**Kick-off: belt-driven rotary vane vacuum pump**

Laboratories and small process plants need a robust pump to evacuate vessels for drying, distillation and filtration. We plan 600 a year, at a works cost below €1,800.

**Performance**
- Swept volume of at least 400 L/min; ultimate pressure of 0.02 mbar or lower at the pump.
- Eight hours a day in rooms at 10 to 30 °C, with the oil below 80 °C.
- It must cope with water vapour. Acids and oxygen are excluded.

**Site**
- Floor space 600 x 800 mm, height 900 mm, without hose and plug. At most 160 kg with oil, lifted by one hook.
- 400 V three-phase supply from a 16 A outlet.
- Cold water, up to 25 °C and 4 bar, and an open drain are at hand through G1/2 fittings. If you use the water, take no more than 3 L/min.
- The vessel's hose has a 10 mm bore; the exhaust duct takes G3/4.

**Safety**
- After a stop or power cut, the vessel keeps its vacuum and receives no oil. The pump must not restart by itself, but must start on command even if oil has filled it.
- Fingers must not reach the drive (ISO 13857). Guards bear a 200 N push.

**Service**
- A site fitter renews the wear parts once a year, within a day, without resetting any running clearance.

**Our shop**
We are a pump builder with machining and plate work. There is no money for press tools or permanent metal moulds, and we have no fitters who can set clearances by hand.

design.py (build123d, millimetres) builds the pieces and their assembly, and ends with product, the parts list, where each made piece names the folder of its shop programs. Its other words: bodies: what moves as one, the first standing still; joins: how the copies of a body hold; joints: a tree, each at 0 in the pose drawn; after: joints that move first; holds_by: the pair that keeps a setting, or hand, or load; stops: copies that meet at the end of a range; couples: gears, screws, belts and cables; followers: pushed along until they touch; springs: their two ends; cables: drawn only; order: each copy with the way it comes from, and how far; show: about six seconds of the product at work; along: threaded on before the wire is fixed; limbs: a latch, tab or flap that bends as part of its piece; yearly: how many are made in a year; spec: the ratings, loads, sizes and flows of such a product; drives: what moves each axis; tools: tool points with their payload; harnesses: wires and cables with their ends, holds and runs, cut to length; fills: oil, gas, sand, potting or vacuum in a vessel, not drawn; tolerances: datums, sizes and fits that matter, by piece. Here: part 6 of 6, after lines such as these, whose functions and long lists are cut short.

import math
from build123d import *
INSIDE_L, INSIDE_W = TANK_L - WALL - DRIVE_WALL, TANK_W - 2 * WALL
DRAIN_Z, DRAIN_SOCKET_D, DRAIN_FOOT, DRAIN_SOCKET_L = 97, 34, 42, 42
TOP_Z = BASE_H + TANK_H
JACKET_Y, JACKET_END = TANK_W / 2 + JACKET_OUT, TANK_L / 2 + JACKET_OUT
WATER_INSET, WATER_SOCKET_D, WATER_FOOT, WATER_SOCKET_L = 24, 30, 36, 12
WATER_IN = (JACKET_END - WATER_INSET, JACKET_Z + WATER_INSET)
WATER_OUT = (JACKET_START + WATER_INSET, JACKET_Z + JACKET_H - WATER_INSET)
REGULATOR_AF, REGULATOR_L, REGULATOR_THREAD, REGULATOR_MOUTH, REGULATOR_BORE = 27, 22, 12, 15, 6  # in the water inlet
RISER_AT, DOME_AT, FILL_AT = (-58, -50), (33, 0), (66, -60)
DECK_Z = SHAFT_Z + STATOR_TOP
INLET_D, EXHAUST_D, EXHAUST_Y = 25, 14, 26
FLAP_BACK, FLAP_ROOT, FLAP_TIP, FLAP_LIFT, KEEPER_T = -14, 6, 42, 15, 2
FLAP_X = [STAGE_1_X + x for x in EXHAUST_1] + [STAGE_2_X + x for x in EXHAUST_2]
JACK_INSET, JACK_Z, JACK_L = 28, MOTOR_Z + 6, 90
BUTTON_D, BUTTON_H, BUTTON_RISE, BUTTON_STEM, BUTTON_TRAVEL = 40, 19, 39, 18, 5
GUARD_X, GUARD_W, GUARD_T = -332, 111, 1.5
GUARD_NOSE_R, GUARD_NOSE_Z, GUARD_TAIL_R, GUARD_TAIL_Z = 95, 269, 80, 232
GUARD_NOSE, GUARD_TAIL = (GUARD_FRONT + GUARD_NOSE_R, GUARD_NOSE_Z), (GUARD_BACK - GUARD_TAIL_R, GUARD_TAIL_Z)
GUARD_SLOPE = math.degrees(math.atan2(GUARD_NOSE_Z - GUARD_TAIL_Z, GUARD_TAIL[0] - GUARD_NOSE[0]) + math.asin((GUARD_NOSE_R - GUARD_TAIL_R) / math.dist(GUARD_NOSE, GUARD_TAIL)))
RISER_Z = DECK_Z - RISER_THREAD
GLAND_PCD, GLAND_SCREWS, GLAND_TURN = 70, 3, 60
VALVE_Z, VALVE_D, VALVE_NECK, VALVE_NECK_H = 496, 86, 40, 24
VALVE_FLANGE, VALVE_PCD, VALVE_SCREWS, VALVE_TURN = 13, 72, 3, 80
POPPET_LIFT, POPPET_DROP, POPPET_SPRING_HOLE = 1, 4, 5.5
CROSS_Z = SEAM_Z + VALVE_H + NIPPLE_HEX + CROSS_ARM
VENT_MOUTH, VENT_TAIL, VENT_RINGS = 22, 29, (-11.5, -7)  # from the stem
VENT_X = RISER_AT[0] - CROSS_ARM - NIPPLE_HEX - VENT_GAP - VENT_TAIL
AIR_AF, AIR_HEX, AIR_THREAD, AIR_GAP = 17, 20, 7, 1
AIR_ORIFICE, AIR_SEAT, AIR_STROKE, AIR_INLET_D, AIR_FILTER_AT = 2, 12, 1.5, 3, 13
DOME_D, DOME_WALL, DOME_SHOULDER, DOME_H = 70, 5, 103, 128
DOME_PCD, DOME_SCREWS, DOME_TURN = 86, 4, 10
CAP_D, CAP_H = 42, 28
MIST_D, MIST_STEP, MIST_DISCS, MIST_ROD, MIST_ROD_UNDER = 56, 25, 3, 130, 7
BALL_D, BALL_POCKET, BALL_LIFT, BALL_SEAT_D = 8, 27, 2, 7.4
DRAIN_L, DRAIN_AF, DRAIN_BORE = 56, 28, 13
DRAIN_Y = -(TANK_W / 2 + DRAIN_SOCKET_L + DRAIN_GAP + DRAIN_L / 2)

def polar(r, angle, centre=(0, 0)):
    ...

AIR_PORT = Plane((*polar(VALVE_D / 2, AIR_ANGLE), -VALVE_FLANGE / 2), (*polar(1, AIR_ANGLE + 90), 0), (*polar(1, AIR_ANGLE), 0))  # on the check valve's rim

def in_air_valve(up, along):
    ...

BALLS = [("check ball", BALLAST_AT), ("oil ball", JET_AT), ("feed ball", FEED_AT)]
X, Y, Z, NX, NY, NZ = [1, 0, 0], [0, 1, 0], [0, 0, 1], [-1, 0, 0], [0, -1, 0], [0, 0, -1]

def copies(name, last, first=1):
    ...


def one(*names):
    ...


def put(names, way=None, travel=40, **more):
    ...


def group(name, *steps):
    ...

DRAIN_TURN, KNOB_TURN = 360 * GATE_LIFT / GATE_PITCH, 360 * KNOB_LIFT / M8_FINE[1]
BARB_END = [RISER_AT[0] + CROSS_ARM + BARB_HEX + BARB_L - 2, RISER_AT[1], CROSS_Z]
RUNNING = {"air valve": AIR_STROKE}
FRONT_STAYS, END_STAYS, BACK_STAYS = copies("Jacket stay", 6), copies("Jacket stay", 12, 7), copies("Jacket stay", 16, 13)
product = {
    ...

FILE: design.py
    "order": [
        put("Left rail-1"),
        put(one("Front cross member", "Rear cross member"), X),
        put("Right rail-1", X),
        put(one("Front motor rail", "Rear motor rail"), Z), put(copies("Jack lug", 2), NY),
        put(copies("Guard post", 2), NX),

        group("jacket", put("Water jacket-1"), put("Jacket divider-1", Z, 150), put(FRONT_STAYS, Y), put(END_STAYS, NX), put(BACK_STAYS, NY),
              put("Jacket closer-1", NZ), put("Jacket closer-2", Z)),
        group("tank",
              put("Tank floor-1"), put("Drive wall-1", NX), put("End wall-1", X), put(copies("Runner", 2), Z, 340), put("Front wall-1", NY), put("Back wall-1", Y),
              put(copies("Long ledge", 2), Z), put(copies("Short ledge", 2), Z),
              put(copies("Tank foot", 2), NY), put(copies("Tank foot", 4, 3) + one("Stay lug", "Starter lug"), Y), put("Drain socket-1", NY),
              put("@jacket", X, 290),
              put(one("Sight sleeve", "Name pad") + copies("Water socket", 2), NY),
              put(copies("Wall dowel", 2), NX), put("Nameplate-1", NY), put(copies("Drive rivet", 4), NY)),
        put("@tank", Z, 60),
        *[put(copies(name, last, last - 1), path=[[0, 0, lift], [0, out, 0]]) for last, out in ((2, -60), (4, 60))
          for name, lift in (("Foot washer", 5), ("Foot bolt", 35), ("Foot nut washer", -25), ("Foot nut", -25))],

        group("shaft", put("Pump shaft-1"), put(one("Drive bearing inner", "Drive bearing outer"), NX, 110), put("Drive circlip-1", NX, 95)),
        group("seal", put("Seal carrier-1"), put("Shaft seal-1", X), put("Carrier O-ring-1", X)),
        group("middle plate", put("Middle plate-1"), put("Middle bush-1", X), put("Diamond pin-3", X), put("Diamond pin-2", NX)),
        group("end plate", put("End plate-1"), put("Diamond pin-4", NX)),
        group("long vane", put("Long vane-1"), put(copies("Guide pin", 3), Y), put(copies("First vane spring", 3), Y, 100)),
        group("short vane", put("Short vane-2"), put(copies("Guide pin", 5, 4), Z), put(copies("Second vane spring", 2), Z, 100)),
        group("pumping unit",
              put("Drive cover-1"), put("Diamond pin-1", X), put("Oilway plug-1", Y), put("Oilway plug-2", Z), put("Inner shaft seal-1", NX, 50),
              put("@shaft", NX, 330), put("@seal", NX, 100), put(copies("Carrier screw", 4), NX),
              put("Long key-2", Z, 15), put("First rotor-1", X, 260),
              put("@long vane", NY, 120), put("Long vane-2", Y, 50),
              put(one("Dowel") + copies("Stator bolt O-ring", 3), X, 20), put("First stator-1", X, 260),
              put(copies("Cover washer", 10, 8), NX, 20), put(copies("Stator bolt", 3), NX, 50),
              put("Long dowel-1", X, 20), put("@middle plate", X, 110),
              put("Short key-1", NY, 15), put("Second rotor-1", X, 80),
              put("@short vane", NZ, 120), put("Short vane-1", Z, 50),
              put("Second stator-1", X, 80), put(copies("Stator screw", 2), X, 90),
              put("Dowel-2", X, 20), put("@end plate", X),
              put(one("Rear bearing inner", "Rear bearing outer"), X), put("Rear circlip-1", X),
              put(copies("Tie washer", 3), X), put(copies("Tie bolt", 3), X, 120),
              put("Exhaust flap-4", X), put(copies("Flap spacer", 8, 7), X), put("Flap keeper-4", X), put(copies("Flap screw", 8, 7), X),
              put("Cover gasket-1", X, 260)),
        put("@pumping unit", NX, 270),
        put(copies("Cover washer", 7), NX, 20), put(copies("Cover bolt", 7), NX, 45),

        put(copies("Exhaust flap", 3), Z, 160), put(copies("Flap spacer", 6), Z, 160), put(copies("Flap keeper", 3), Z, 160), put(copies("Flap screw", 6), Z, 160),
        put(copies("Ball spring", 3), Z, 190), put(copies("Check ball", 3), Z, 190), put(one("Oil jet", "Fine oil jet"), Z, 180), put(copies("Oil strainer", 2), Z, 160),
        put(one("Ballast tube", "Riser"), Z, 180),
        group("lid",
              put("Lid-1"), put("Lifting boss-1", NZ), put("Splash baffle-1", NZ), put("Mist rod-1", Z, 60), put("Mist nut-1", NZ), put("Mist nut-2", Z, 130),
              *[put(name, Z, 70) for k in range(1, MIST_DISCS + 1) for name in (f"Mist nut-{2 * k + 1}", f"Mist disc-{k}", f"Mist nut-{2 * k + 2}")]),
        put("Lid gasket-1", Z, 100), put("@lid", Z, 130), put(copies("Lid washer", 8), Z), put(copies("Lid bolt", 8), Z),
        group("gland", put("Riser flange-1"), put("Riser O-ring-1", Z)),
        put("Gland gasket-1", Z, 90), put("@gland", Z, 90), put(copies("Flange screw", GLAND_SCREWS), Z),
        put("Dome gasket-1", Z, 100), put("Exhaust dome-1", Z, 100), put(copies("Dome screw", DOME_SCREWS), Z), put("Exhaust cap-1", Z),
        group("ballast knob", put("Ballast knob-1"), put("Ballast tip-1", NZ)),
        put("Ballast O-ring-1", Z), put("Ballast body-1", Z), put("Knob spring-1", Z), put("@ballast knob", Z), put("Stop pin-1", Y),
        put("Fill plug ring-1", Z), put("Fill plug-1", Z),

        group("poppet", put("Poppet-1"), put("Poppet facing-1", Z)),
        group("strainer", put("Check valve housing-1"), put("Inlet strainer-1", NZ, 70), put("Valve seat-1", NZ, 70)),
        group("check valve",
              put("Check valve base-1"), put("Poppet pin-1", Z), put("Poppet spring-1", Z), put("@poppet", Z),
              put("Check valve O-ring-1", Z), put("@strainer", Z), put(copies("Check valve screw", VALVE_SCREWS), NZ)),
        put("@check valve", Z), put("Stack nipple-1", Z), put("Cross-1", Z), put("Hose barb-1", X), put("Vent nipple-1", NX),
        put(one("Air valve body", "Air valve plunger", "Air valve filter", "Air valve coil", "Air valve nut"), list(AIR_PORT.z_dir)),  # the coil slips on once the body is screwed in
        put(one("Vent body", "Vent ball", "Vent lever", "Vent grip"), NX),
        put(one("Gauge stem", "Gauge case", "Gauge dial", "Gauge pointer") + copies("Gauge dial screw", 2), Z),
        put("Sight glass ring-1", NY), put(one("Sight glass body", "Sight glass reflector", "Sight glass pane"), NY),
        put("Flow regulator-1", NY), put("Drain nipple-1", NY), put(one("Drain body", "Drain bonnet", "Drain gate", "Drain stem", "Drain wheel", "Drain wheel nut"), NY),

        put(one("Motor housing", "Motor cowl", "Motor shaft", "Motor terminal board", "Motor earth stud"), Z, 60),
        *[put(f"Motor cover screw-{k}", way, 20) for k, way in ((5, Y), (6, Z), (7, NY))],
        put(copies("Motor nut bar", 2), NX, 170),
        *[put(copies(name, last, last - 1), path=[[0, 0, lift], [0, out, 0]]) for last, out in ((2, -60), (4, 60)) for name, lift in (("Motor washer", 5), ("Motor bolt", 30.5))],
        *[step for k in (1, 2) for step in (group(f"jack {k}", put(f"Jack screw-{k}"), put(f"Jack lock nut-{k}", Y, JACK_L)), put(f"@jack {k}", NY))],
        put("Guard back-1", NX, 150), put(copies("Guard back screw", 4), NX), put("Guard back washer-1", NY), put("Guard back bolt-1", NY),
        put("Guard back nut-1", path=[[0, 15, 0], [-30, 0, 0]]),
        group("hood", put("Hood shutter-1"), put("Hub shroud-1", X), put("Guard hood-1", NX), put(copies("Shutter washer", 2), NX), put(copies("Shutter screw", 2), NX)),
        put("@hood", NX, 80), put(copies("Hood washer", 2), NY), put(copies("Hood bolt", 2), NY), put(copies("Hood washer", 4, 3), Y, 15), put(copies("Hood nut", 2), Y, 15),
        put("Long key-1", Z, 15), put(one("Pump pulley", "Motor pulley"), NX, 80), put(copies("Set screw", 2), Z, 20),
        put(copies("V-belt", 2), in_place="wound"),  # the belts are endless: they go over the rims with the motor slid in, and the jack screws then tension them
        group("starter plate", put("Starter plate-1"), put("Frame earth stud-1", NX)),
        put("@starter plate", Z, 110), put(copies("Starter bolt", 2), NX), put(copies("Starter washer", 2), X), put(copies("Starter nut", 2), X),
        put("Ear washer-1", X), put("Ear bolt-1", X),
        group("starter",
              put(one("Starter case", "Starter rail", "Starter breaker", "Starter release", "Starter earth terminal") + copies("Starter end stop", 2)),
              put("Mains inlet-1", Y), put(copies("Mains inlet screw", 4), Y), put(copies("Mains inlet nut", 4), path=[[0, -25, 0], [80, 0, 0]]),
              put("Stop button disc-1", Z), put(one("Stop button body", "Stop button head"), Z),
              *[put(name, path=[[0, 0, -15], [70, 0, 0]]) for name in one("Stop button nut", "Stop button contacts")],
              put(one("Cable gland", "Lead gland"), NX)),
        put("@starter", X), put(copies("Starter screw", 4), X, 90), put("Earth nut-1", X, 90), put("Earth nut-2", X, 90), put("Cable gland-2", NY),
        put(copies("Terminal nut", 4), Z), put("Motor box lid-1", Z), put(copies("Motor cover screw", 4), Z),
        put(one("Starter lid", "Starter knob"), X), put(copies("Starter lid screw", 4), X),
        group("guard",
              put("Guard face-1"), put("Window screen-1", X), put(one("Guard mesh", "Guard floor"), X),
              put(copies("Guard bracket", 2), X), put("Guard rim-1", X), put("Guard stay-1", X)),
        put("@guard", NX, 240), put(copies("Guard washer", 2), NX, 20), put(copies("Guard bolt", 2), NX, 30),
        *[put(name, [0, *polar(1, 90 - GUARD_SLOPE)]) for name in one("Stay washer", "Stay bolt")],
    ],
    "show": [
        {"move": {"starter knob": 90, **RUNNING}, "seconds": 0.4},
        {"move": {"motor": 520, "pointer": 60, "poppet": -POPPET_DROP, **{f"flap {k}": FLAP_LIFT for k in (1, 2, 3, 4)}}, "seconds": 0.8, "steady": True},
        {"move": {"motor": 2080, "pointer": 265, "poppet": 0, "ballast knob": KNOB_TURN, **{name: BALL_LIFT for name, _ in BALLS}, "flap 1": 0, "flap 2": 0, "flap 4": 0}, "seconds": 2.4, "steady": True},
        {"move": {"stop button": BUTTON_TRAVEL, "starter knob": 0, "air valve": 0, "poppet": POPPET_LIFT, "flap 3": 0, "ballast knob": 0, **{name: 0 for name, _ in BALLS}}, "seconds": 0.5},
        {"move": {"vent lever": 90, "pointer": 0, "poppet": 0}, "seconds": 0.9},
        {"move": {"drain wheel": DRAIN_TURN}, "seconds": 1.4},
    ],
    "spec": {
        "size": [535, 705, 805],
        "grams": 137000,
        "volts": 400, "watts": 1500, "rpm": 492, "mbar": 0.007, "range_c": [10, 70],
        "vacuum": one("Hose barb", "Cross", "Check valve housing", "Inlet strainer", "Valve seat", "Poppet", "Poppet spring", "Poppet pin", "Check valve base", "Riser", "First stator", "Second stator"),
        "wetted": one("Flow regulator", "Water jacket", "Jacket divider", "Front wall", "End wall", "Back wall", "Sight sleeve") + copies("Jacket closer", 2) + copies("Water socket", 2) + FRONT_STAYS + END_STAYS + BACK_STAYS,
        "meets": ["air", "water", "mineral oil"],  # the water runs in regulator and jacket alone
        "mates": [["Flow regulator-1", "G1/2"], ["Water socket-2", "G1/2"], ["Drain body-1", "G1/2"], ["Exhaust cap-1", "G3/4"], ["Check valve housing-1", "G3/8"], ["Vent body-1", "G1/4"], ["Lifting boss-1", "M12"]],
        "loads": [{"joint": "rotor", "newton_metres": 29},
                  *[{"on": "Guard rim-1", "newtons": 200, "way": way, "at": [GUARD_X + GUARD_T, GUARD_NOSE[0], GUARD_NOSE_Z + GUARD_NOSE_R]} for way in (NZ, X)]],  # a hand on the guard
        "flows": [
            {"of": "air", "bar": 1, "in": BARB_END, "out": [*RISER_AT, RISER_Z - 10], "open": {"poppet": -POPPET_DROP, **RUNNING}, "shut": {"poppet": POPPET_LIFT}, "bore": 6},
            {"of": "air", "bar": 1, "in": in_air_valve(AIR_AF / 2 - 2, AIR_FILTER_AT), "out": [*RISER_AT, VALVE_Z], "open": {"air valve": 0, "poppet": POPPET_LIFT}, "shut": RUNNING, "bore": 1},
            {"of": "air", "bar": 1, "in": [VENT_X - VENT_MOUTH + 2, RISER_AT[1], CROSS_Z], "out": BARB_END, "open": {"vent lever": 90}, "shut": {"vent lever": 0}, "bore": 6},
            {"of": "air", "bar": 0.1, "in": [FLAP_X[2], EXHAUST_Y, DECK_Z - 10], "out": [*DOME_AT, TOP_Z + DOME_H + CAP_H - 2], "open": {"flap 3": FLAP_LIFT}, "shut": {"flap 3": 0}, "bore": 4},
            {"of": "oil", "bar": 0.1, "in": [0, -INSIDE_W / 2 - 2, DRAIN_Z], "out": [0, DRAIN_Y - DRAIN_L / 2 + 2, DRAIN_Z], "open": {"drain wheel": DRAIN_TURN}, "shut": {"drain wheel": 0}, "bore": 12},
            # The water runs to an open drain; the stayed jacket bears the mains, should the outlet be shut.
            {"of": "water", "bar": 4, "in": [WATER_IN[0], 2 - JACKET_Y - WATER_SOCKET_L - REGULATOR_L, WATER_IN[1]], "out": [WATER_OUT[0], 2 - JACKET_Y - WATER_SOCKET_L, WATER_OUT[1]], "bore": 4},
        ],
    },
}
